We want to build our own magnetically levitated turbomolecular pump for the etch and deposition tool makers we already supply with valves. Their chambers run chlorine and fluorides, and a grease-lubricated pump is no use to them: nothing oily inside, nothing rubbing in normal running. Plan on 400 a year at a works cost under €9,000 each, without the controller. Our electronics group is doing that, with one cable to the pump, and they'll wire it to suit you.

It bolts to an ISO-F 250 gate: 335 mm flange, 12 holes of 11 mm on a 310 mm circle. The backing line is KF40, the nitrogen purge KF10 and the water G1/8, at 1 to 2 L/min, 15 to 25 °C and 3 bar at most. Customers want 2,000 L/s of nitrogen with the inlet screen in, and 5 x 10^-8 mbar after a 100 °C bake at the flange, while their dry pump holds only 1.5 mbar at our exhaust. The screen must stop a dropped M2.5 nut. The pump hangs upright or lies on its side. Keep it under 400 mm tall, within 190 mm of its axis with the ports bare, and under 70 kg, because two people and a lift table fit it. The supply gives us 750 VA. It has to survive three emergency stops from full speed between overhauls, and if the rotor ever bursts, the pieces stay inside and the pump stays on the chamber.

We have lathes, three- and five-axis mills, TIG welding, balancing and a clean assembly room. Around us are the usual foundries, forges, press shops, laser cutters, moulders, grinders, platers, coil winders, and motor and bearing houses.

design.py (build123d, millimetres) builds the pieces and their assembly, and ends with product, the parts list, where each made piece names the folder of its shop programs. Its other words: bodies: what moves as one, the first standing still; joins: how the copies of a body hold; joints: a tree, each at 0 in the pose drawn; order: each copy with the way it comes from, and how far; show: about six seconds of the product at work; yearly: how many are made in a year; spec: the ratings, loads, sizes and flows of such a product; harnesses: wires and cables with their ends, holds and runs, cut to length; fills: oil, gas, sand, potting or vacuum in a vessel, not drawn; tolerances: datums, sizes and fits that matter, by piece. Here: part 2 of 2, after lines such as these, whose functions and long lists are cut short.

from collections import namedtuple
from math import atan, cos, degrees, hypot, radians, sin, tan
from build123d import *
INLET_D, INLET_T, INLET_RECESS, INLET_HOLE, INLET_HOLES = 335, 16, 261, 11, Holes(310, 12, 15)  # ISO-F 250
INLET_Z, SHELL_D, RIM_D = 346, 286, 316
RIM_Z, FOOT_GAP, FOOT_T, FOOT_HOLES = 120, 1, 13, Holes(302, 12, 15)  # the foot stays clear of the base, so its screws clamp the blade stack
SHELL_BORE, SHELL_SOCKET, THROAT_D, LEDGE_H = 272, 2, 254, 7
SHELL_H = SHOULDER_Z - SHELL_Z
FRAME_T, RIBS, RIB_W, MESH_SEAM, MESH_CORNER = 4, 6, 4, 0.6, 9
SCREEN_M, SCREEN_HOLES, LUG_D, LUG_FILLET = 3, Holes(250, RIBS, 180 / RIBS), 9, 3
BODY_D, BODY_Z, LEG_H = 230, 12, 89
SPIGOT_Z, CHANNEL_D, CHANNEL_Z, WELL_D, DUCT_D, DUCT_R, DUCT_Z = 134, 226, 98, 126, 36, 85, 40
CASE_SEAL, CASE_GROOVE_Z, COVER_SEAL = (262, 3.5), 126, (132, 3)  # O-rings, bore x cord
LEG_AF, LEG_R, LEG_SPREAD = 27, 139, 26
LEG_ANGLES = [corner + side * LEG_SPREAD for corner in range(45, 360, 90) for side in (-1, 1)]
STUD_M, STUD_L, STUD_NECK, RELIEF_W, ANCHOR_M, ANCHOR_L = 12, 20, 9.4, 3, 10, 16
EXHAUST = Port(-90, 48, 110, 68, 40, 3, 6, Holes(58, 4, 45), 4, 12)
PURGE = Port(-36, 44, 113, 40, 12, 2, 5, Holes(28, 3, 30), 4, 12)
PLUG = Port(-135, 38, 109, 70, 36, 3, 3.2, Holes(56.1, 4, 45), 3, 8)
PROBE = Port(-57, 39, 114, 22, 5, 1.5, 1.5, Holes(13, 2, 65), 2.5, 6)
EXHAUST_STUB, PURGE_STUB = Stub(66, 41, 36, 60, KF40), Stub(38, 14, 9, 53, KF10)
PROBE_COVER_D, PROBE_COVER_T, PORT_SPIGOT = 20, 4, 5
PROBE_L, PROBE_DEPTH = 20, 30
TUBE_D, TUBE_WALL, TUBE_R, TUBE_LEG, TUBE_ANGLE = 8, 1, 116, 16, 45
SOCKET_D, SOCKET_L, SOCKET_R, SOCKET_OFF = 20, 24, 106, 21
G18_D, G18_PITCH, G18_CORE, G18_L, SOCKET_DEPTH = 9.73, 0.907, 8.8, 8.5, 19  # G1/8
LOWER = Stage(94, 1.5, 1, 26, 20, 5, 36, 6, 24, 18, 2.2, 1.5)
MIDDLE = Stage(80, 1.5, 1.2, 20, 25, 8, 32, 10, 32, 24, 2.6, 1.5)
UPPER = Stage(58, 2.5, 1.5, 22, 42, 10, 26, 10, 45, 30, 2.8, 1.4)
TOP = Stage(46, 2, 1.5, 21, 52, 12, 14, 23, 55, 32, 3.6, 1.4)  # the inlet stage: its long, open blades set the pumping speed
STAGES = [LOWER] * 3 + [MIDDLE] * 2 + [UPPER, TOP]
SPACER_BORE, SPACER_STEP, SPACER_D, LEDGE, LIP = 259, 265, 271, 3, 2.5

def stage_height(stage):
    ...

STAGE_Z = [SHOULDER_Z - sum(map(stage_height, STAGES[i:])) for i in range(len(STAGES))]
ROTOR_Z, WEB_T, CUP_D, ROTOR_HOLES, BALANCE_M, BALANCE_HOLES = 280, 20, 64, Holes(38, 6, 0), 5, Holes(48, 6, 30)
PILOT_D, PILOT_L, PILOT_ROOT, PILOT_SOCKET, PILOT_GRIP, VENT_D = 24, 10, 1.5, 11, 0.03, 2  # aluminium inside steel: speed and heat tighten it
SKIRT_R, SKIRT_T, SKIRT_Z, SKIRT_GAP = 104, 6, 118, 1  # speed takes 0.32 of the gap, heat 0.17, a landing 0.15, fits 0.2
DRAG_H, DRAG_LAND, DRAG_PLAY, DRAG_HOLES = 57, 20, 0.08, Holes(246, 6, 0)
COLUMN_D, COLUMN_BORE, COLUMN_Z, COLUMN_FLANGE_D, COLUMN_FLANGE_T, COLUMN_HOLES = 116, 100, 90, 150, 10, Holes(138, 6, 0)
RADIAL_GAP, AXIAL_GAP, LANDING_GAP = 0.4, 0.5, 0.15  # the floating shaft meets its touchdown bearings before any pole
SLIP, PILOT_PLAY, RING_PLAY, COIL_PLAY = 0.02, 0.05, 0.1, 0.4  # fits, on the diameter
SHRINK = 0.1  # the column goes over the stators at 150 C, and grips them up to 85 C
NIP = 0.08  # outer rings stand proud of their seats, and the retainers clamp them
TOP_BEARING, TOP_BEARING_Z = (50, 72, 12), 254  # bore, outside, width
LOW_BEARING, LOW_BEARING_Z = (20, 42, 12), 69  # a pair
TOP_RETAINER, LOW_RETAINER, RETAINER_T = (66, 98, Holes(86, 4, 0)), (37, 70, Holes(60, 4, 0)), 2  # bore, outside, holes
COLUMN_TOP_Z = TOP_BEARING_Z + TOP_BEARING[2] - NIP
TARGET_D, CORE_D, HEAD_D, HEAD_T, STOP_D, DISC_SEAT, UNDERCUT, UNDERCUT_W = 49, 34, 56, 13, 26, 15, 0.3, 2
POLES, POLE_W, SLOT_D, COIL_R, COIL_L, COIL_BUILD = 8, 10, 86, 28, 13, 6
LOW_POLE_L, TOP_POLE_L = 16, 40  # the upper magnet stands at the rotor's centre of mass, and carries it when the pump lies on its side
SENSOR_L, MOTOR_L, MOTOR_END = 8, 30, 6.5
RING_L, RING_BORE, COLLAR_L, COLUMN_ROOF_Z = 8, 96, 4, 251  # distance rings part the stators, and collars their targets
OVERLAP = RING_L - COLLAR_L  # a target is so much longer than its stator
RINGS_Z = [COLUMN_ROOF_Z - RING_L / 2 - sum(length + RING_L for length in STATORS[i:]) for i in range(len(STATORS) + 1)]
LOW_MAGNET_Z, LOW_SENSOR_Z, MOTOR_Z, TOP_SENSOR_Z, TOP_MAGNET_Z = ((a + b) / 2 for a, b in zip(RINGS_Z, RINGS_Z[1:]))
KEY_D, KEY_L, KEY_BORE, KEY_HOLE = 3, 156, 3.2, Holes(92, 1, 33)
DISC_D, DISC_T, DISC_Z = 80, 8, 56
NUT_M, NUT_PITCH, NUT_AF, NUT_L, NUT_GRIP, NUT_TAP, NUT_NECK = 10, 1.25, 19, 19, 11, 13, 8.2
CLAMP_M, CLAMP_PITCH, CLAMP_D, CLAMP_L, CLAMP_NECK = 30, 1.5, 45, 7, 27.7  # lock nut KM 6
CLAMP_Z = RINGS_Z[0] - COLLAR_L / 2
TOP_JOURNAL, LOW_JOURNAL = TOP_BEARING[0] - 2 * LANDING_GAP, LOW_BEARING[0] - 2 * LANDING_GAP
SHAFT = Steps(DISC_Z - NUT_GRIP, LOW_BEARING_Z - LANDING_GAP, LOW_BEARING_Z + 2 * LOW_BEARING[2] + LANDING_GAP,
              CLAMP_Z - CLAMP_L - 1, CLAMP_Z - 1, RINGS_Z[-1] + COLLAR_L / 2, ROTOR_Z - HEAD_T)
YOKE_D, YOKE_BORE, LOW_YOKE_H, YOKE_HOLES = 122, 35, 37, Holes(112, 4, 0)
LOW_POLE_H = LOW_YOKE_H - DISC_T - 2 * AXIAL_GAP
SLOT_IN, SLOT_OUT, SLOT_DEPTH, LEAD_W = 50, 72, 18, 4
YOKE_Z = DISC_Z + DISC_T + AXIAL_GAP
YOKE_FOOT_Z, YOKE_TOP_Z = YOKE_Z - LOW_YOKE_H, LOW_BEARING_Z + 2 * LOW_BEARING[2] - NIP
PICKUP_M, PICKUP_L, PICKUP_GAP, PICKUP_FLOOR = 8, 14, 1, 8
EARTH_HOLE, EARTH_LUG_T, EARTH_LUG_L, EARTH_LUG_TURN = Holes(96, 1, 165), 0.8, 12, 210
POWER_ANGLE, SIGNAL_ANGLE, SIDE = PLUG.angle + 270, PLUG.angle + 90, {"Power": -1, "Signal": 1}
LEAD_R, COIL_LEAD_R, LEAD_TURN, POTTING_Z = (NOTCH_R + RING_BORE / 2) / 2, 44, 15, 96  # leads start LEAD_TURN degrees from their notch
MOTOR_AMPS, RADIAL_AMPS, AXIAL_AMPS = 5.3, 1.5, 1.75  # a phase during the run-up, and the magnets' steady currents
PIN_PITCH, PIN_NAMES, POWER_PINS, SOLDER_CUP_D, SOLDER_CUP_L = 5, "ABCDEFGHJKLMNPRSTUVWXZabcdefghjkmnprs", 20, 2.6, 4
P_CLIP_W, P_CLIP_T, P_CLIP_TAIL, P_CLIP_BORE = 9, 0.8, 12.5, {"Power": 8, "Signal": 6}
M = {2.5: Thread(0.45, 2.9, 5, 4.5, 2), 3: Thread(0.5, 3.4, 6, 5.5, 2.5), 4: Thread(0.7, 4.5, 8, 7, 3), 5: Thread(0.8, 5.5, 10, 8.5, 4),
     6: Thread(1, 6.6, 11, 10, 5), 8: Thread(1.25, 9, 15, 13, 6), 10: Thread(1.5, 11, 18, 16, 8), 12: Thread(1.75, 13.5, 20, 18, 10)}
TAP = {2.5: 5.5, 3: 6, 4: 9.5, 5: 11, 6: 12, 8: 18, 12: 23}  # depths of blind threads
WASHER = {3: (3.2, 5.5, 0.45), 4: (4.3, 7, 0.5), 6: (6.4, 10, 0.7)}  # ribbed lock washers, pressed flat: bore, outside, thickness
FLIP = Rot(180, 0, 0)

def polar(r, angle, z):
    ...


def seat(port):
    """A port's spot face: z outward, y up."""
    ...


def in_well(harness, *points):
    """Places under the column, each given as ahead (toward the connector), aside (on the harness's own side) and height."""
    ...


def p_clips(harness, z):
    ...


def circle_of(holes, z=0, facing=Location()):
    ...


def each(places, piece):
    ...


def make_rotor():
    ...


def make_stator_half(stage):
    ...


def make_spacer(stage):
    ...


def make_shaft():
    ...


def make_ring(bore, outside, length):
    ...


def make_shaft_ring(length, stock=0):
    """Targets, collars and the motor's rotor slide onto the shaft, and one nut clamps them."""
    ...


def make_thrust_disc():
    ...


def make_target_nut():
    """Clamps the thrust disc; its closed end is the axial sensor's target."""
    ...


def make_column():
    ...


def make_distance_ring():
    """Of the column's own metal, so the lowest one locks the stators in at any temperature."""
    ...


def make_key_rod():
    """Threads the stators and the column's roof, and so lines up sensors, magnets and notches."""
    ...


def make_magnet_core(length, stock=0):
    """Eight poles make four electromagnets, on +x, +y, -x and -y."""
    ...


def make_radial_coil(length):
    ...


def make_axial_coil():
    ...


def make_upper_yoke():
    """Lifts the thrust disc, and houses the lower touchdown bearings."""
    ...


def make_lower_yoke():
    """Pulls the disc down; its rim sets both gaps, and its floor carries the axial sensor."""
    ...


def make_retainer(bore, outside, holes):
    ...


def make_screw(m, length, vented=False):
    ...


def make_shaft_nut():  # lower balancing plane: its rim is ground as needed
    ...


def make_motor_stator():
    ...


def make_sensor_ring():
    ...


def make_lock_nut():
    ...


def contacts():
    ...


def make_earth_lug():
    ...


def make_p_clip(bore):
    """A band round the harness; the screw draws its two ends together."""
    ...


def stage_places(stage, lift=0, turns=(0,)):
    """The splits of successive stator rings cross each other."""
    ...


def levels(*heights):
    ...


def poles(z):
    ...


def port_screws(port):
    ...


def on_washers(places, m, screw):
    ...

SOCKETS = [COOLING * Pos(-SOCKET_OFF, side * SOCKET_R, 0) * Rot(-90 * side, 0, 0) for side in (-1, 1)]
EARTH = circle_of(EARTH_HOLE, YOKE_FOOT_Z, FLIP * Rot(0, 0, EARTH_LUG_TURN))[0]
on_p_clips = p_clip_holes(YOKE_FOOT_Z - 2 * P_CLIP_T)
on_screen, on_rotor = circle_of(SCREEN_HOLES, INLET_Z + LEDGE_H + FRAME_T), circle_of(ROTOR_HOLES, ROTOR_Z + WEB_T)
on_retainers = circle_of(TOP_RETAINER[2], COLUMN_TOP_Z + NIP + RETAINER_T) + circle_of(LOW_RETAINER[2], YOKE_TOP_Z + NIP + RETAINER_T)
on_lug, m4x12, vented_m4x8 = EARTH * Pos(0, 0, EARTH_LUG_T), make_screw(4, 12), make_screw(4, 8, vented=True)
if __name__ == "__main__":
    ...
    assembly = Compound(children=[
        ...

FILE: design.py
        *each(stage_places(UPPER, turns=(0, 180)), make_stator_half(UPPER)),  # Upper stator half
        *each(stage_places(TOP, turns=(0, 180)), make_stator_half(TOP)),  # Top stator half
        *each(stage_places(LOWER, LOWER.sheet), make_spacer(LOWER)),  # Lower spacer
        *each(stage_places(MIDDLE, MIDDLE.sheet), make_spacer(MIDDLE)),  # Middle spacer
        *each(stage_places(UPPER, UPPER.sheet), make_spacer(UPPER)),  # Upper spacer
        *each(stage_places(TOP, TOP.sheet), make_spacer(TOP)),  # Top spacer
        Pos(0, 0, ROTOR_Z) * make_rotor(),  # Rotor-1
        *each(on_rotor, make_ring(*WASHER[6])),  # Rotor washer
        *on_washers(on_rotor, 6, make_screw(6, 30, vented=True)),  # Rotor screw
        Pos(0, 0, ROTOR_Z) * make_shaft(),  # Shaft-1
        *each(levels(LOW_SENSOR_Z, TOP_SENSOR_Z), make_shaft_ring(SENSOR_L + OVERLAP)),  # Sensor target
        *each(levels(*RINGS_Z), make_shaft_ring(COLLAR_L)),  # Collar
        Pos(0, 0, LOW_MAGNET_Z) * make_shaft_ring(LOW_POLE_L + OVERLAP),  # Lower magnet target-1
        Pos(0, 0, TOP_MAGNET_Z) * make_shaft_ring(TOP_POLE_L + OVERLAP),  # Upper magnet target-1
        Pos(0, 0, MOTOR_Z) * make_shaft_ring(MOTOR_L + OVERLAP),  # Motor rotor-1
        Pos(0, 0, CLAMP_Z) * make_shaft_nut(),  # Shaft nut-1
        Pos(0, 0, DISC_Z) * make_thrust_disc(),  # Thrust disc-1
        Pos(0, 0, DISC_Z - NUT_L) * make_target_nut(),  # Target nut-1
        Pos(0, 0, COLUMN_Z) * make_column(),  # Column-1
        *each(circle_of(COLUMN_HOLES, CHANNEL_Z + COLUMN_FLANGE_T), make_screw(6, 20, vented=True)),  # Column screw
        Pos(0, 0, MOTOR_Z) * make_motor_stator(),  # Motor stator-1
        Pos(0, 0, LOW_MAGNET_Z) * make_magnet_core(LOW_POLE_L),  # Lower magnet core-1
        Pos(0, 0, TOP_MAGNET_Z) * make_magnet_core(TOP_POLE_L),  # Upper magnet core-1
        *each(poles(LOW_MAGNET_Z), make_radial_coil(LOW_POLE_L)),  # Lower radial coil
        *each(poles(TOP_MAGNET_Z), make_radial_coil(TOP_POLE_L)),  # Upper radial coil
        *each(levels(LOW_SENSOR_Z, TOP_SENSOR_Z), make_sensor_ring()),  # Radial sensor
        *each(levels(*RINGS_Z), make_distance_ring()),  # Distance ring
        circle_of(KEY_HOLE, LOW_MAGNET_Z - LOW_POLE_L / 2)[0] * make_key_rod(),  # Key rod-1
        Pos(0, 0, TOP_BEARING_Z) * make_ring(*TOP_BEARING),  # Upper touchdown bearing-1
        *each([Pos(0, 0, LOW_BEARING_Z + i * LOW_BEARING[2]) for i in (0, 1)], make_ring(*LOW_BEARING)),  # Lower touchdown bearing
        Pos(0, 0, COLUMN_TOP_Z + NIP) * make_retainer(*TOP_RETAINER),  # Upper retainer-1
        Pos(0, 0, YOKE_TOP_Z + NIP) * make_retainer(*LOW_RETAINER),  # Lower retainer-1
        *each(on_retainers, make_ring(*WASHER[4])),  # Retainer washer
        *on_washers(on_retainers, 4, vented_m4x8),  # Retainer screw
        Pos(0, 0, YOKE_Z) * make_upper_yoke(),  # Upper yoke-1
        Pos(0, 0, YOKE_FOOT_Z) * make_lower_yoke(),  # Lower yoke-1
        *each([Pos(0, 0, DISC_Z - AXIAL_GAP - SLOT_DEPTH), Pos(0, 0, YOKE_Z + SLOT_DEPTH) * FLIP], make_axial_coil()),  # Axial coil
        *each(circle_of(YOKE_HOLES, YOKE_FOOT_Z, FLIP), make_screw(5, 70, vented=True)),  # Yoke screw
        Pos(0, 0, DISC_Z - NUT_L - PICKUP_GAP - PICKUP_L / 2) * Cylinder(PICKUP_M / 2, PICKUP_L),  # Axial sensor-1
        Pos(0, 0, YOKE_FOOT_Z) * FLIP * make_lock_nut(),  # Sensor nut-1
        EARTH * make_earth_lug(),  # Earth lug-1
        on_lug * make_ring(*WASHER[4]),  # Earth washer-1
        *on_washers([on_lug], 4, vented_m4x8),  # Earth screw
        *each(p_clips("Power", YOKE_FOOT_Z), make_p_clip(P_CLIP_BORE["Power"])),  # Power clip
        *each(p_clips("Signal", YOKE_FOOT_Z), make_p_clip(P_CLIP_BORE["Signal"])),  # Signal clip
        *each(on_p_clips, make_ring(*WASHER[4])),  # Harness washer
        *on_washers(on_p_clips, 4, vented_m4x8),  # Harness screw
    ])


def copies(name, count, first=1):
    return [f"{name}-{i}" for i in range(first, first + count)]


def put(way, travel, *names):
    return {"put": list(names), "from": list(way), "travel": travel}


def made(material, finish, *names, **more):
    return {name: {"folder": name.lower().replace(" ", "_"), "material": material, "finish": finish, **more} for name in names}


def thread(male, d, pitch, start, end, r=0, angle=0):
    return {"male": male, "d": d, "pitch": pitch, "from": polar(r, angle, start), "to": polar(r, angle, end)}


def fit(d, z, size, **more):
    return {"at": polar(d / 2, 10, z), "size": size, **more}


def level(d, z, band):
    return {"at": polar(d / 2, 10, z), "place": band}


def close(*features):
    return {"general": "ISO 2768-fH", "features": list(features)}


def ledge_fits(z):
    return fit(SPACER_STEP - RING_PLAY, z - LEDGE / 2, "h8"), level(SPACER_BORE + 2, z, 0.03)


# ---- Harnesses: silver-plated stranded wire; its insulation, the sleeves, the tape and the spiral wrap are PTFE
def heading(angle, outward, onward, up=0):
    return Vector(outward, onward, up).normalized().rotate(Axis.Z, angle)


def wire_end(on, by, at, out, **more):
    return {"on": on, "by": by, "at": at, "out": out, **more}


def tacked(on, at, along, **more):
    """A dab of epoxy holds the leads until the potting does; their insulation is etched, so that it bonds."""
    return {"by": "glue", "on": on, "at": at, "along": along, **more}


def covered(cover, *via):
    return {"via": via, "cover": cover}


def wire(net, start, end, awg, colour, amps):
    return [net, start, end, f"AWG{awg} PTFE {colour}", amps]


def solder_cups(pins):
    """One wire to a cup, the fine ones folded double; a shrink sleeve with the pin's letter covers each joint."""
    places = {pin: seat(PLUG).from_local_coords((*contacts()[pin], -PORT_SPIGOT - SOLDER_CUP_L)) for pin in pins}
    return wire_end("Connector-1", "solder", sum(places.values(), Vector()) / len(pins), -seat(PLUG).z_dir, pins=places, amps=10, fitted_in_place=True)


def motor_leads(notch):
    angle = notch - LEAD_TURN
    return wire_end("Motor stator-1", "lead", polar(SLOT_D / 2, angle, MOTOR_Z - (MOTOR_L + MOTOR_END) / 2), heading(angle, 2, 3), after="Motor stator-1")


def clip_holds(harness):
    return {f"clip{i}": {"by": f"{harness} clip-{i}", "at": Plane(place).offset(P_CLIP_BORE[harness] / 2 + P_CLIP_T).origin, "along": Plane(place).y_dir,
                         "after": f"{harness} clip-{i}"} for i, place in enumerate(p_clips(harness, YOKE_FOOT_Z), 1)}


def trunk(harness, drop, loop, tail):
    """From the potting down a chase and round a service loop, which lets the connector out of its bore, or the yokes out of the well."""
    return [covered("white sleeve", "foot", drop, *in_well(harness, (3, 50, 65), (5, 53, 42), (0, 55, 28), (-12, 55, 22)), "clip1"),
            covered("white spiral", "clip1", loop, *in_well(harness, (-31, 32, 22), (-25, 18, 22), (-11, 12, 22), (10, 12, 22)), "clip2"),
            covered("white spiral", "clip2", tail, *in_well(harness, (60, 8, 30)), "cups")]


def magnet_wiring(name, z, notch, pins, stripe=""):
    """An electromagnet's two coils are linked finish (2) to finish, and like poles of neighbouring magnets stand together.
    Opposed magnets share a return, which is soldered on at the coil beside the notch. Every joint is sleeved."""
    ends, holds, runs, wires = {}, {}, [], []
    for angle, coils in ((0, (8, 1)), (90, (2, 3)), (180, (4, 5)), (270, (6, 7))):
        holds[f"{name}_at{angle}"] = {"at": polar(COIL_LEAD_R, angle, z), "along": heading(angle, 0, 1)}
        for k, side in zip(coils, (1, -1)):
            pole = angle - side * 180 / POLES
            ends[f"{name}{k}"] = wire_end(f"{name} radial coil-{k}", "solder", polar(COIL_R + COIL_L, pole, z), heading(pole, 1, 2 * side),
                                          row=UP, pitch=2, after=f"{name} radial coil-{POLES}")
            runs.append([f"{name}{k}", 17, f"{name}_at{angle}"])
    for angle in (180, 270):  # round the coils, and inside the signal leads
        way = [polar(r, angle + i * 180 / POLES, z) for i, r in enumerate((LEAD_R, COIL_R + COIL_L - 1, LEAD_R), 1)]
        runs.append([f"{name}_at{angle}", 72, *way, f"{name}_at{(angle + 90) % 360}"])
    runs += [[f"{name}_at{angle}", 42, polar(LEAD_R, (angle + POWER_ANGLE) / 2, z), notch] for angle in (90, 180)]
    leads = zip(pins, [colour + stripe for colour in ("red", "orange", "black", "yellow", "violet", "blue")])
    for net, magnets in ((f"{name.upper()}_X", ((1, 8), (5, 4))), (f"{name.upper()}_Y", ((2, 3), (6, 7)))):
        for sign, (north, south) in zip("+-", magnets):
            pin, colour = next(leads)
            wires += [wire(net + sign, f"cups.{pin}", f"{name}{north}.1", 22, colour, RADIAL_AMPS),
                      wire(f"{net}{sign}_LINK", f"{name}{north}.2", f"{name}{south}.2", 22, "white", RADIAL_AMPS)]
        (near, far), (pin, colour) = sorted(south for _, south in magnets), next(leads)
        wires += [wire(f"{net}_RETURN", f"{name}{near}.1", f"{name}{far}.1", 22, colour, RADIAL_AMPS),
                  wire(f"{net}_RETURN", f"cups.{pin}", f"{name}{near}.1", 20, colour, 2 * RADIAL_AMPS)]
    return ends, holds, runs, wires


def power_harness():
    """The column's leads are laid as its stators are stacked; those of the yokes and the earth wire join them at the first clip."""
    angle, groove_z, coil_r, hole_r = POWER_ANGLE, YOKE_Z + LEAD_W - 1.5, (SLOT_OUT - COIL_PLAY) / 2, (SLOT_IN + SLOT_OUT) / 4
    outward, pair = heading(angle, 1, 0), {"row": heading(angle, 0, 1), "pitch": 1.5}
    ends = {"cups": solder_cups(PIN_NAMES[:POWER_PINS]), "motor": motor_leads(angle),
            "lift": wire_end("Axial coil-2", "solder", polar(coil_r, angle, groove_z), outward, **pair),
            "pull": wire_end("Axial coil-1", "solder", polar(hole_r, angle, DISC_Z - AXIAL_GAP - SLOT_DEPTH), DOWN, **pair),
            "earth": wire_end("Earth screw-1", "ring M4", (EARTH * Pos(0, -EARTH_LUG_L, 2)).position, -Plane(EARTH).y_dir,
                              drawn="Earth lug-1", after="Earth screw-1", fitted_in_place=True)}
    holds = {"top": tacked("Radial sensor-2", polar(LEAD_R, angle, TOP_SENSOR_Z), DOWN),
             "middle": tacked("Radial sensor-1", polar(LEAD_R, angle, LOW_SENSOR_Z), DOWN),
             "foot": tacked("Column-1", polar(LEAD_R + 1, angle, POTTING_Z), DOWN, after="@stators"),
             "groove": tacked("Upper yoke-1", polar(coil_r + 6, angle, groove_z), outward, after="Axial coil-2"),
             "hole": tacked("Lower yoke-1", polar(hole_r, angle, YOKE_FOOT_Z + 1), DOWN, after="Axial coil-1"), **clip_holds("Power")}
    runs = [["top", 55, "middle", 41.5, "foot"], ["motor", 18, "middle"], *trunk("Power", 103, 95, 69), ["lift", 5, "groove"], ["pull", 8, "hole"],
            covered("twisted", "groove", 68, *in_well("Power", (-3, 47, 58), (-3, 47, 32), (-12, 49, 22)), "clip1"),
            covered("twisted", "hole", 46, *in_well("Power", (-2, 38, 19), (-12, 49, 19)), "clip1"),
            ["earth", 44, *in_well("Power", (0, 44, 21), (-12, 51, 18)), "clip1"]]
    wires = [*[wire(f"MOTOR_{phase}", f"cups.{pin}", f"motor.{phase}", 18, colour, MOTOR_AMPS) for phase, pin, colour in zip("UVW", "ABC", ("brown", "black", "grey"))],
             wire("PE", "cups.D", "earth.1", 18, "green-yellow", 0),
             wire("Z+", "cups.T", "lift.1", 22, "red", AXIAL_AMPS), wire("Z+_RETURN", "cups.U", "lift.2", 22, "blue", AXIAL_AMPS),
             wire("Z-", "cups.V", "pull.1", 22, "orange", AXIAL_AMPS), wire("Z-_RETURN", "cups.W", "pull.2", 22, "black", AXIAL_AMPS)]
    for more in (magnet_wiring("Upper", TOP_MAGNET_Z - (TOP_POLE_L + COIL_BUILD) / 2, "top", "EFGHJK"),
                 magnet_wiring("Lower", LOW_MAGNET_Z - (LOW_POLE_L + COIL_BUILD) / 2, "foot", "LMNPRS", "-white")):
        ends, holds, runs, wires = ends | more[0], holds | more[1], runs + more[2], wires + more[3]
    return {"name": "Power", "after": "Key rod-1", "ends": ends, "holds": holds, "runs": runs, "wires": wires}


def signal_harness():
    """Both sensor rings hang on one carrier; their screen is earthed in the controller only. The motor's PTC returns on HALL_0V."""
    angle, posts = SIGNAL_ANGLE, SIGNAL_ANGLE + LEAD_TURN
    ends = {"cups": solder_cups(PIN_NAMES[POWER_PINS:]), "hall": motor_leads(angle),
            **{name: wire_end(ring, "solder", polar(LEAD_R, posts, z - SENSOR_L / 2), heading(posts, 0, -1, -1), row=heading(posts, 0, 1), pitch=2, after=ring)
               for name, ring, z in (("lower", "Radial sensor-1", LOW_SENSOR_Z), ("upper", "Radial sensor-2", TOP_SENSOR_Z))},
            "jacket": {"by": "strip", "at": polar(LEAD_R, angle, LOW_MAGNET_Z), "along": DOWN},
            "axial": wire_end("Axial sensor-1", "solder", (0, 0, DISC_Z - NUT_L - PICKUP_GAP - PICKUP_L), heading(angle, 1, 0, -1),
                              row=heading(angle, 0, 1), pitch=2, after="Yoke screw-4"),
            "probe": wire_end("Temperature probe-1", "solder", seat(PROBE).offset(-PROBE_DEPTH).origin, -seat(PROBE).z_dir, row=UP, pitch=2)}
    holds = {"top": tacked("Motor stator-1", polar(LEAD_R, angle, MOTOR_Z + MOTOR_L / 3), DOWN),
             "middle": tacked("Radial sensor-1", polar(LEAD_R, angle, LOW_SENSOR_Z), DOWN),
             "foot": tacked("Distance ring-1", polar(LEAD_R, angle, RINGS_Z[0] - RING_L / 2), DOWN), **clip_holds("Signal")}
    runs = [covered("twisted", "upper", 19, "top", 37.5, "middle"), ["hall", 18, "middle", 20.5, "jacket"], ["lower", 21, "jacket"],
            covered("white sleeve", "jacket", 16, "foot"), *trunk("Signal", 111, 98, 69),
            ["axial", 76, *in_well("Signal", (1, 12, 16), (3, 27, 17), (0, 42, 18), (-12, 51, 20)), "clip1"],
            covered("white sleeve", "probe", 76, polar(WELL_D / 2, PROBE.angle, PROBE.z), *in_well("Signal", (11, 57, 30), (0, 57, 21), (-13, 55, 20)), "clip1")]
    hall = (("HALL_5V", "a", "red"), ("HALL_0V", "b", "black"), ("HALL_U", "c", "yellow"), ("HALL_V", "d", "orange"), ("HALL_W", "e", "blue"), ("PTC", "f", "white"))
    rings = (("CARRIER+", "k", "lower.1", "red"), ("CARRIER-", "m", "lower.2", "black"), ("UPPER_X_GAP", "n", "upper.3", "white"),
             ("UPPER_Y_GAP", "p", "upper.4", "yellow"), ("LOWER_X_GAP", "r", "lower.3", "blue"), ("LOWER_Y_GAP", "s", "lower.4", "violet"))
    wires = [*[wire(net, f"cups.{pin}", f"hall.{i}", 26, colour, 0.03) for i, (net, pin, colour) in enumerate(hall, 1)],
             *[wire(net, f"jacket.{pin}", post, 28, colour, 0.04) for net, pin, post, colour in rings],
             wire("CARRIER+", "lower.1", "upper.1", 28, "red", 0.02), wire("CARRIER-", "lower.2", "upper.2", 28, "black", 0.02),
             wire("NTC", "cups.X", "probe.1", 26, "grey", 0.001), wire("NTC_RETURN", "cups.Z", "probe.2", 26, "grey", 0.001)]
    cables = [{"kind": "6x0.08 screened PTFE cable", "d": 3.2, "from": "cups", "to": "jacket",
               "cores": [*[[net, pin, pin, colour, 0.04] for net, pin, _, colour in rings], ["SCREEN", "j", "j", "screen", 0]]},
              {"kind": "1x0.05 screened PTFE cable", "d": 1.2, "from": "cups", "to": "axial",
               "cores": [["Z_GAP", "g", "1", "white", 0.01], ["Z_GAP_RETURN", "h", "2", "screen", 0.01]]}]
    return {"name": "Signal", "after": "Key rod-1", "ends": ends, "holds": holds, "runs": runs, "wires": wires, "cables": cables}


# ---- Order of assembly
def port_steps(port, name, piece):
    """O-ring, flange, then screws, which pass outside the KF rim."""
    outward, centre = seat(port).z_dir, seat(port).offset(port.flange).origin
    return [put(outward, 15, f"{name} O-ring-1"), put(outward, 60, piece)] + [
        {"put": [screw], "path": [list(outward * (port.length + 2)), list((place.position - centre).normalized() * 5), list(outward * 50)]}
        if port in (EXHAUST, PURGE) else put(outward, 50, screw)
        for screw, place in zip(copies(f"{name} screw", port.holes.n), port_screws(port))]


def locked_steps(way, travel, name, count, first=1):
    return [put(way, travel, *copies(f"{name} {kind}", count, first)) for kind in ("washer", "screw")]


def stack_steps():
    """Each stator half slides in between two rotor rows, and the spacer comes down over the blades."""
    steps = []
    for i, stage in enumerate(STAGES):
        name, n = {LOWER: "Lower", MIDDLE: "Middle", UPPER: "Upper", TOP: "Top"}[stage], STAGES[:i].count(stage)
        steps += [put(polar(1, 90 * i + 90 + 180 * k, 0), 140, f"{name} stator half-{2 * n + 1 + k}") for k in (0, 1)]
        steps.append(put(UP, 160, f"{name} spacer-{n + 1}"))
    return steps


def from_the_top(ring, units):
    """The units with a ring between them and at both ends."""
    rings = copies(ring, len(units) + 1)
    return [rings[-1], *[name for pair in zip(rings, units) for name in pair][::-1]]


UP, DOWN = (0, 0, 1), (0, 0, -1)
STAINLESS, ALUMINIUM, SHEET, LAMINATION = "stainless steel 304", "aluminium 6061-T6", "aluminium 5052-H32", "electrical steel M270-35A"
MAGNETS = ("Lower", "Upper")
TARGETS = ["Lower magnet target-1", "Sensor target-1", "Motor rotor-1", "Sensor target-2", "Upper magnet target-1"]
ON_SHAFT = from_the_top("Collar", TARGETS)
IN_COLUMN = from_the_top("Distance ring", ["@Lower magnet", "Radial sensor-1", "Motor stator-1", "Radial sensor-2", "@Upper magnet"])
TOUCHDOWN = "touchdown ball bearing {} x {} x {}, cageless, Si3N4 balls, 440C rings, dry MoS2 film, for landings from 27000 rpm"
MOTOR = "frameless brushless motor, 3 phases, 100 V 600 W, 27000 rpm, sleeved magnets, with Hall sensors and PTC thermal protector, PTFE leads"
SCREWS = {"Cover": "M5x12", "Exhaust": "M4x12", "Purge": "M4x12", "Connector": "M3x8", "Probe": "M2.5x6", "Clip": "M4x8",
          "Socket": "M5x16", "Drag stator": "M6x30 vented", "Rotor": "M6x30 vented", "Column": "M6x20 vented", "Retainer": "M4x8 vented",
          "Yoke": "M5x70 vented", "Earth": "M4x8 vented", "Harness": "M4x8 vented"}
LOCKED = {"Screen": SCREEN_M, "Retainer": 4, "Earth": 4, "Harness": 4, "Rotor": 6}
SEALS = {"Casing": CASE_SEAL, "Cover": COVER_SEAL,
         **{name: (port.bore, port.cord) for name, port in (("Exhaust", EXHAUST), ("Purge", PURGE), ("Connector", PLUG), ("Probe", PROBE))}}

product = {
    "name": "Magnetically levitated turbomolecular vacuum pump",
    "yearly": 400,
    "pieces": {
        **made(STAINLESS, "stainless steel", "Casing shell", "Inlet flange", "Foot flange", "Inlet screen", "Screen frame", "Exhaust port", "Purge port",
               "Probe cover", "Water socket", "Tube clip", "Upper retainer", "Lower retainer", "Collar", "Key rod"),
        **made("copper", "nickel", "Cooling tube"),
        **made(ALUMINIUM, "nickel", "Bottom cover", "Drag stator", "Lower spacer", "Middle spacer", "Upper spacer", "Top spacer", "Column"),
        **made(ALUMINIUM, "aluminium", "Distance ring"),
        **made(ALUMINIUM, "nickel", "Base",
               threads=[thread(False, STUD_M, M[STUD_M].pitch, LEG_H, LEG_H + TAP[STUD_M], LEG_R, angle) for angle in LEG_ANGLES]),
        **made(SHEET, "nickel", "Lower stator half", "Middle stator half", "Upper stator half", "Top stator half"),
        **made("aluminium 7075-T6", "nickel", "Rotor"),
        **made("alloy steel 42CrMo4", "nickel", "Shaft", threads=[thread(True, NUT_M, NUT_PITCH, DISC_Z - ROTOR_Z, SHAFT.tail - ROTOR_Z),
                                                                  thread(True, CLAMP_M, CLAMP_PITCH, SHAFT.neck - ROTOR_Z, SHAFT.thread - ROTOR_Z)]),
        **made("steel C45", "nickel", "Target nut", threads=[thread(False, NUT_M, NUT_PITCH, NUT_L, NUT_L - NUT_TAP)]),
        **made("steel C45", "nickel", "Leg", threads=[thread(True, STUD_M, M[STUD_M].pitch, LEG_H + RELIEF_W, LEG_H + STUD_L)]),
        **made("steel C45", "nickel", "Thrust disc"),
        **made("mild steel S235", "nickel", "Upper yoke", "Lower yoke"),
        **made(LAMINATION, "steel", "Lower magnet core", "Upper magnet core", "Lower magnet target", "Upper magnet target", "Sensor target"),  # under clear epoxy
        **made("copper winding", "copper", "Lower radial coil", "Upper radial coil", "Axial coil"),
        "Motor stator": {"bought": MOTOR, "material": "steel", "finish": "steel", "grams": 1400},
        "Motor rotor": {"bought": MOTOR, "material": "steel", "finish": "stainless steel", "grams": 260},
        "Radial sensor": {"bought": "inductive position sensor ring, 4 coils, potted, 4 solder posts, 10 V 0.2 W", "finish": "black plastic", "grams": 220},
        "Axial sensor": {"bought": "inductive position sensor M8x1, 10 V 0.1 W, 2 solder posts", "material": STAINLESS, "finish": "stainless steel", "grams": 6,
                         "threads": [thread(True, PICKUP_M, 1, PICKUP_L / 2, -PICKUP_L / 2)]},
        "Temperature probe": {"bought": "thermistor probe 10 kohm, 4.9 x 20, solder tails", "material": STAINLESS, "finish": "stainless steel", "grams": 2},
        "Connector": {"bought": "hermetic receptacle MIL-DTL-5015, shell 28, 37 pins of size 16, solder cups", "material": STAINLESS, "finish": "#6b6250 paint",
                      "grams": 170},
        "Water nipple": {"bought": "tube fitting G1/8 for 6.35 tube, with thread seal", "material": "brass", "finish": "brass", "grams": 12,
                         "threads": [thread(True, G18_D, G18_PITCH, 0, -7)]},
        "Upper touchdown bearing": {"bought": TOUCHDOWN.format(*TOP_BEARING), "material": "stainless steel 440C", "finish": "stainless steel", "grams": 115},
        "Lower touchdown bearing": {"bought": TOUCHDOWN.format(*LOW_BEARING) + ", angular contact, of a pair matched free of play and to 0.02 in width",
                                    "material": "stainless steel 440C", "finish": "stainless steel", "grams": 58},
        "Shaft nut": {"bought": "slotted lock nut DIN 981 KM 6, M30x1.5", "material": STAINLESS, "finish": "stainless steel", "grams": 43,
                      "threads": [thread(False, CLAMP_M, CLAMP_PITCH, 0, -CLAMP_L)]},
        # Tightened to 10 N m, the casing screws press the stack with 72 kN; in shear they hold 48 kN m of a rotor crash.
        "Casing screw": {"bought": "ISO4762 M8x30 class 12.9, zinc flake", "material": "alloy steel 42CrMo4", "finish": "zinc steel"},
        "Screen screw": {"bought": "ISO7380 M3x8", "material": STAINLESS, "finish": "stainless steel"},
        "Earth lug": {"bought": "ring terminal DIN 46234 4-1", "material": "copper", "finish": "nickel", "grams": 1},
        **{f"{name} clip": {"bought": f"P-clip for {bore} mm, PTFE-lined band {P_CLIP_W} wide, for M4", "material": STAINLESS, "finish": "stainless steel", "grams": 3}
           for name, bore in P_CLIP_BORE.items()},
        "Sensor nut": {"bought": "ISO4035 M8x1", "material": STAINLESS, "finish": "stainless steel"},
        **{f"{name} screw": {"bought": f"ISO4762 {size}", "material": STAINLESS, "finish": "stainless steel"} for name, size in SCREWS.items()},
        **{f"{name} washer": {"bought": f"ribbed lock washer for M{m}", "material": "stainless spring steel 301", "finish": "stainless steel"}
           for name, m in LOCKED.items()},
        **{f"{name} O-ring": {"bought": f"ORING {bore}x{cord}", "material": "rubber FKM", "finish": "black rubber"} for name, (bore, cord) in SEALS.items()},
    },
    "bodies": {"housing": ["Base-1"],
               "rotor": ["Shaft-1", "Rotor-1", "Shaft nut-1", "Thrust disc-1", "Target nut-1", *ON_SHAFT, *copies("Rotor washer", 6), *copies("Rotor screw", 6)]},
    "joins": [
        ["Inlet flange-1", "Casing shell-1", "weld"], ["Foot flange-1", "Casing shell-1", "weld"],
        *[[sector, "Screen frame-1", "weld"] for sector in copies("Inlet screen", RIBS)],  # laser spots along ribs and rim
        *[[socket, "Cooling tube-1", "solder"] for socket in copies("Water socket", 2)],  # silver-brazed by torch
        ["Cooling tube-1", "Base-1", "solder"],  # low-melting solder, nickel to nickel, on a hot plate at 180 C
        ["Temperature probe-1", "Base-1", "glue"],  # heat-conducting epoxy
        ["Rotor-1", "Shaft-1", "press"],
        *[[ring, "Shaft-1", "glue"] for ring in ON_SHAFT],
        ["Target nut-1", "Shaft-1", "glue"], ["Shaft nut-1", "Shaft-1", "glue"],  # vacuum-grade thread lock
        *[[unit, "Column-1", "press"] for unit in ("Motor stator-1", "Lower magnet core-1", "Upper magnet core-1", *copies("Distance ring", len(RINGS_Z)))],
        *[[unit, "Column-1", "glue"] for unit in ("Key rod-1", *copies("Radial sensor", 2))],  # by the potting
        *[[coil, f"{name} magnet core-1", "glue"] for name in MAGNETS for coil in copies(f"{name} radial coil", POLES)],
        ["Axial coil-1", "Lower yoke-1", "glue"], ["Axial coil-2", "Upper yoke-1", "glue"],  # potted in their slots
    ],
    "fills": [{"in": "Column-1", "of": "potting", "litres": 0.24}],  # epoxy, cast round a mandrel: it seals windings and joints, and leads their heat to the column
    # No bearing touches: magnets hold the rotor, and at rest it drops by LANDING_GAP into the touchdown bearings
    "joints": [{"name": "spin", "type": "hinge", "on": "housing", "moves": "rotor", "at": [0, 0, MOTOR_Z], "axis": DOWN}],
    "harnesses": [power_harness(), signal_harness()],
    "order": [
        {"group": "screen", "steps": [{"put": ["Screen frame-1"]}, put(UP, 10, *copies("Inlet screen", RIBS))]},
        {"group": "casing", "steps": [{"put": ["Casing shell-1"]}, put(UP, 20, "Inlet flange-1"), put(DOWN, 20, "Foot flange-1"),
                                      put(UP, 15, "@screen"), *locked_steps(UP, 20, "Screen", RIBS)]},
        {"group": "cooler", "steps": [{"put": ["Cooling tube-1"]}, put(polar(-1, TUBE_ANGLE, 0), 15, *copies("Water socket", 2))]},
        *[{"group": f"{name} magnet", "steps": [{"put": [f"{name} magnet core-1"]}, *[
            {"put": [coil], "path": [polar(-COIL_L - 4, (k + 0.5) * 360 / POLES, 0), [0, 0, 60]]}
            for k, coil in enumerate(copies(f"{name} radial coil", POLES))]]} for name in MAGNETS],
        # The rotor is balanced on its shaft and never comes off it; thrust disc and target nut are on for that, and go back to their marks.
        {"group": "rotor", "steps": [{"put": ["Shaft-1"]}, *[put(DOWN, 210, ring) for ring in ON_SHAFT], put(DOWN, 65, "Shaft nut-1"),
                                     put(UP, 175, "Rotor-1"), *locked_steps(UP, 80, "Rotor", 6)]},
        {"group": "upper yoke", "steps": [{"put": ["Upper yoke-1"]}, put(DOWN, 25, "Axial coil-2"), put(UP, 30, "Lower touchdown bearing-1"),
                                          put(UP, 30, "Lower touchdown bearing-2"), put(UP, 10, "Lower retainer-1"), *locked_steps(UP, 15, "Retainer", 4, 5)]},
        {"group": "lower yoke", "steps": [{"put": ["Lower yoke-1"]}, put(UP, 35, "Axial coil-1"), put(DOWN, 15, "Axial sensor-1"), put(DOWN, 20, "Sensor nut-1")]},
        {"group": "stators", "steps": [{"put": IN_COLUMN[:1]}, *[put(DOWN, 20, unit) for unit in IN_COLUMN[1:]], put(UP, 150, "Key rod-1")]},

        {"group": "column", "steps": [{"put": ["Column-1"]}, put(DOWN, 180, "@stators"), put(UP, 25, "Upper touchdown bearing-1"),
                                      put(UP, 10, "Upper retainer-1"), *locked_steps(UP, 15, "Retainer", 4)]},
        {"put": ["Base-1"]}, put(DOWN, 30, "@cooler"), put(DOWN, 20, *copies("Socket screw", 2)),
        put(DOWN, 10, *copies("Tube clip", 3)), put(DOWN, 15, *copies("Clip screw", 3)),
        put(polar(1, TUBE_ANGLE - 90, 0), 15, "Water nipple-1"), put(polar(1, TUBE_ANGLE + 90, 0), 15, "Water nipple-2"),
        put(UP, 60, "@column"), put(UP, 170, *copies("Column screw", 6)), put(UP, 175, "Drag stator-1"), put(UP, 80, *copies("Drag stator screw", 6)),
        put(UP, 235, "@rotor"), put(DOWN, 95, "@upper yoke"), put(DOWN, 60, "Thrust disc-1"), put(DOWN, 50, "Target nut-1"),
        put(DOWN, 60, "@lower yoke"), put(DOWN, 90, *copies("Yoke screw", 4)), put(seat(PROBE).z_dir, 40, "Temperature probe-1"),
        *port_steps(PROBE, "Probe", "Probe cover-1"), *port_steps(PLUG, "Connector", "Connector-1"),
        # The leads are wrapped and soldered with the connector held clear of its bore; their slack is then drawn back and clipped.
        put(DOWN, 30, "Earth lug-1"), *locked_steps(DOWN, 30, "Earth", 1),
        put(DOWN, 30, *copies("Power clip", 2), *copies("Signal clip", 2)), *locked_steps(DOWN, 30, "Harness", 4),
        *port_steps(PURGE, "Purge", "Purge port-1"), *port_steps(EXHAUST, "Exhaust", "Exhaust port-1"),
        put(DOWN, 10, "Cover O-ring-1"), put(DOWN, 15, "Bottom cover-1"), put(DOWN, 20, *copies("Cover screw", 6)), put(DOWN, 30, *copies("Leg", 8)),
        *stack_steps(), put(UP, 230, "Casing O-ring-1"), put(UP, 235, "@casing"),
        *[{"put": [f"Casing screw-{i + 1}"], "path": [[0, 0, 35], place.position / 5]} for i, place in enumerate(circle_of(FOOT_HOLES))],
    ],
    "show": [{"move": {"spin": 180}, "seconds": 2}, {"move": {"spin": 1440}, "seconds": 4, "steady": True}],
    "spec": {
        "mates": [["Inlet flange-1", "ISO-F250 flange", [0, 0, INLET_Z + INLET_T], UP],
                  ["Exhaust port-1", "KF40 flange", polar(EXHAUST.seat + EXHAUST_STUB.length, EXHAUST.angle, EXHAUST.z), polar(1, EXHAUST.angle, 0)],
                  ["Purge port-1", "KF10 flange", polar(PURGE.seat + PURGE_STUB.length, PURGE.angle, PURGE.z), polar(1, PURGE.angle, 0)],
                  ["Water socket-1", "G1/8"], ["Water socket-2", "G1/8"]],
        "vacuum": ["Casing shell-1", "Inlet flange-1", "Base-1", "Bottom cover-1", "Exhaust port-1", "Purge port-1", "Probe cover-1", "Connector-1"],
        "wetted": ["Casing shell-1", "Inlet flange-1", "Inlet screen-1", "Screen frame-1", "Rotor-1", "Drag stator-1", "Column-1", "Base-1", "Exhaust port-1",
                   *[f"{group} {piece}-1" for group in ("Lower", "Middle", "Upper", "Top") for piece in ("stator half", "spacer")]],
        "meets": ["Cl2", "HF"], "mbar": 1e-8, "bake_c": 120, "range_c": [5, 75], "rpm": 27000, "watts": 650, "grams": 61000,
        "volts": 100, "hot": {"Motor stator-1": 75, "Exhaust port-1": 60, "Casing shell-1": 50},  # highest when running; there is no heater
        # The gases' pressures are absolute, the water's is over the room's.
        "flows": [{"of": "process gas", "bar": 0.002, "in": polar(100, 0, INLET_Z + 5), "out": seat(EXHAUST).offset(EXHAUST_STUB.length - 5).origin},
                  {"of": "nitrogen", "bar": 0.01, "in": seat(PURGE).offset(PURGE_STUB.length - 5).origin, "out": seat(EXHAUST).offset(EXHAUST_STUB.length - 5).origin},
                  {"of": "water", "bar": 3, "bore": 5, **{end: (place * Pos(0, 0, SOCKET_L + 8)).position for end, place in zip(("in", "out"), SOCKETS)}}],
    },
    "tolerances": {  # the pilots, the drag gap, the height of the blade stack and the thrust disc's gaps
        "Base": close(fit(WELL_D, CHANNEL_Z - 4, "H7"), fit(CHANNEL_D, SPIGOT_Z - 8, "H7"), fit(SHELL_BORE - RING_PLAY, SPIGOT_Z - 2, "h8"),
                      level(RIM_D - 4, RIM_Z, 0.05)),
        "Foot flange": close(fit(SHELL_BORE, FOOT_T / 2, "H8"), fit(SHELL_D + RING_PLAY, FOOT_T - 1, "H9")),
        "Casing shell": close(fit(SHELL_BORE, SHELL_H / 2, "H8"), fit(SHELL_D, SHELL_H / 2, "h9"), level(SHELL_D - 2, SHELL_H, 0.1)),
        "Inlet flange": close(fit(SHELL_D + RING_PLAY, 1, "H9")),
        "Drag stator": close(fit(CHANNEL_D - DRAG_PLAY, -8, "h7"), *ledge_fits(STAGE_Z[0] - SPIGOT_Z),
                             {"at": [0, 0, DRAG_LAND], "d": 2 * (SKIRT_R + SKIRT_GAP), "size": "H8", "position": 0.04}),
        **{f"{name} spacer": close(fit(SPACER_STEP, -LIP / 2, "H8"), *ledge_fits(stage_height(stage) - stage.sheet))
           for name, stage in (("Lower", LOWER), ("Middle", MIDDLE), ("Upper", UPPER), ("Top", TOP))},
        "Rotor": close(fit(PILOT_D + PILOT_GRIP, -PILOT_L / 2, "js6"), fit(2 * SKIRT_R, SKIRT_Z - ROTOR_Z + 20, "h8", position=0.04)),
        "Shaft": close(fit(PILOT_D, -PILOT_L / 2, "H6", position=0.02), fit(CORE_D - SLIP, MOTOR_Z - ROTOR_Z, "h5"),
                       fit(TOP_JOURNAL, TOP_BEARING_Z - ROTOR_Z, "h6"), fit(LOW_JOURNAL, LOW_BEARING_Z - ROTOR_Z + 12, "h6"),
                       level(DISC_SEAT + 2, SHAFT.hub - ROTOR_Z, 0.04), level(STOP_D - 2, SHAFT.stop - ROTOR_Z, 0.04)),
        "Collar": close(fit(CORE_D, 0, "H7")),
        "Column": close(fit(WELL_D - PILOT_PLAY, 4, "h7"), fit(COLUMN_BORE, 2, "H6"), fit(TOP_BEARING[1], TOP_BEARING_Z - COLUMN_Z + 6, "H7")),
        "Distance ring": close(fit(COLUMN_BORE + SHRINK, 0, "js7")),
        "Thrust disc": close(fit(DISC_SEAT, DISC_T / 2, "H7"), level(SLOT_IN, DISC_T, 0.03), level(STOP_D - 4, SHAFT.hub - DISC_Z, 0.02)),
        "Upper yoke": close(fit(COLUMN_BORE - PILOT_PLAY, COLUMN_Z - YOKE_Z + 1.5, "h7"), fit(LOW_BEARING[1], LOW_BEARING_Z - YOKE_Z + 12, "H7"),
                            level(YOKE_BORE + 3, LOW_BEARING_Z - YOKE_Z, 0.02), level(SLOT_IN, YOKE_TOP_Z - YOKE_Z, 0.02)),
        "Lower yoke": close(level(YOKE_BORE + 6, LOW_POLE_H, 0.03)),
    },
}
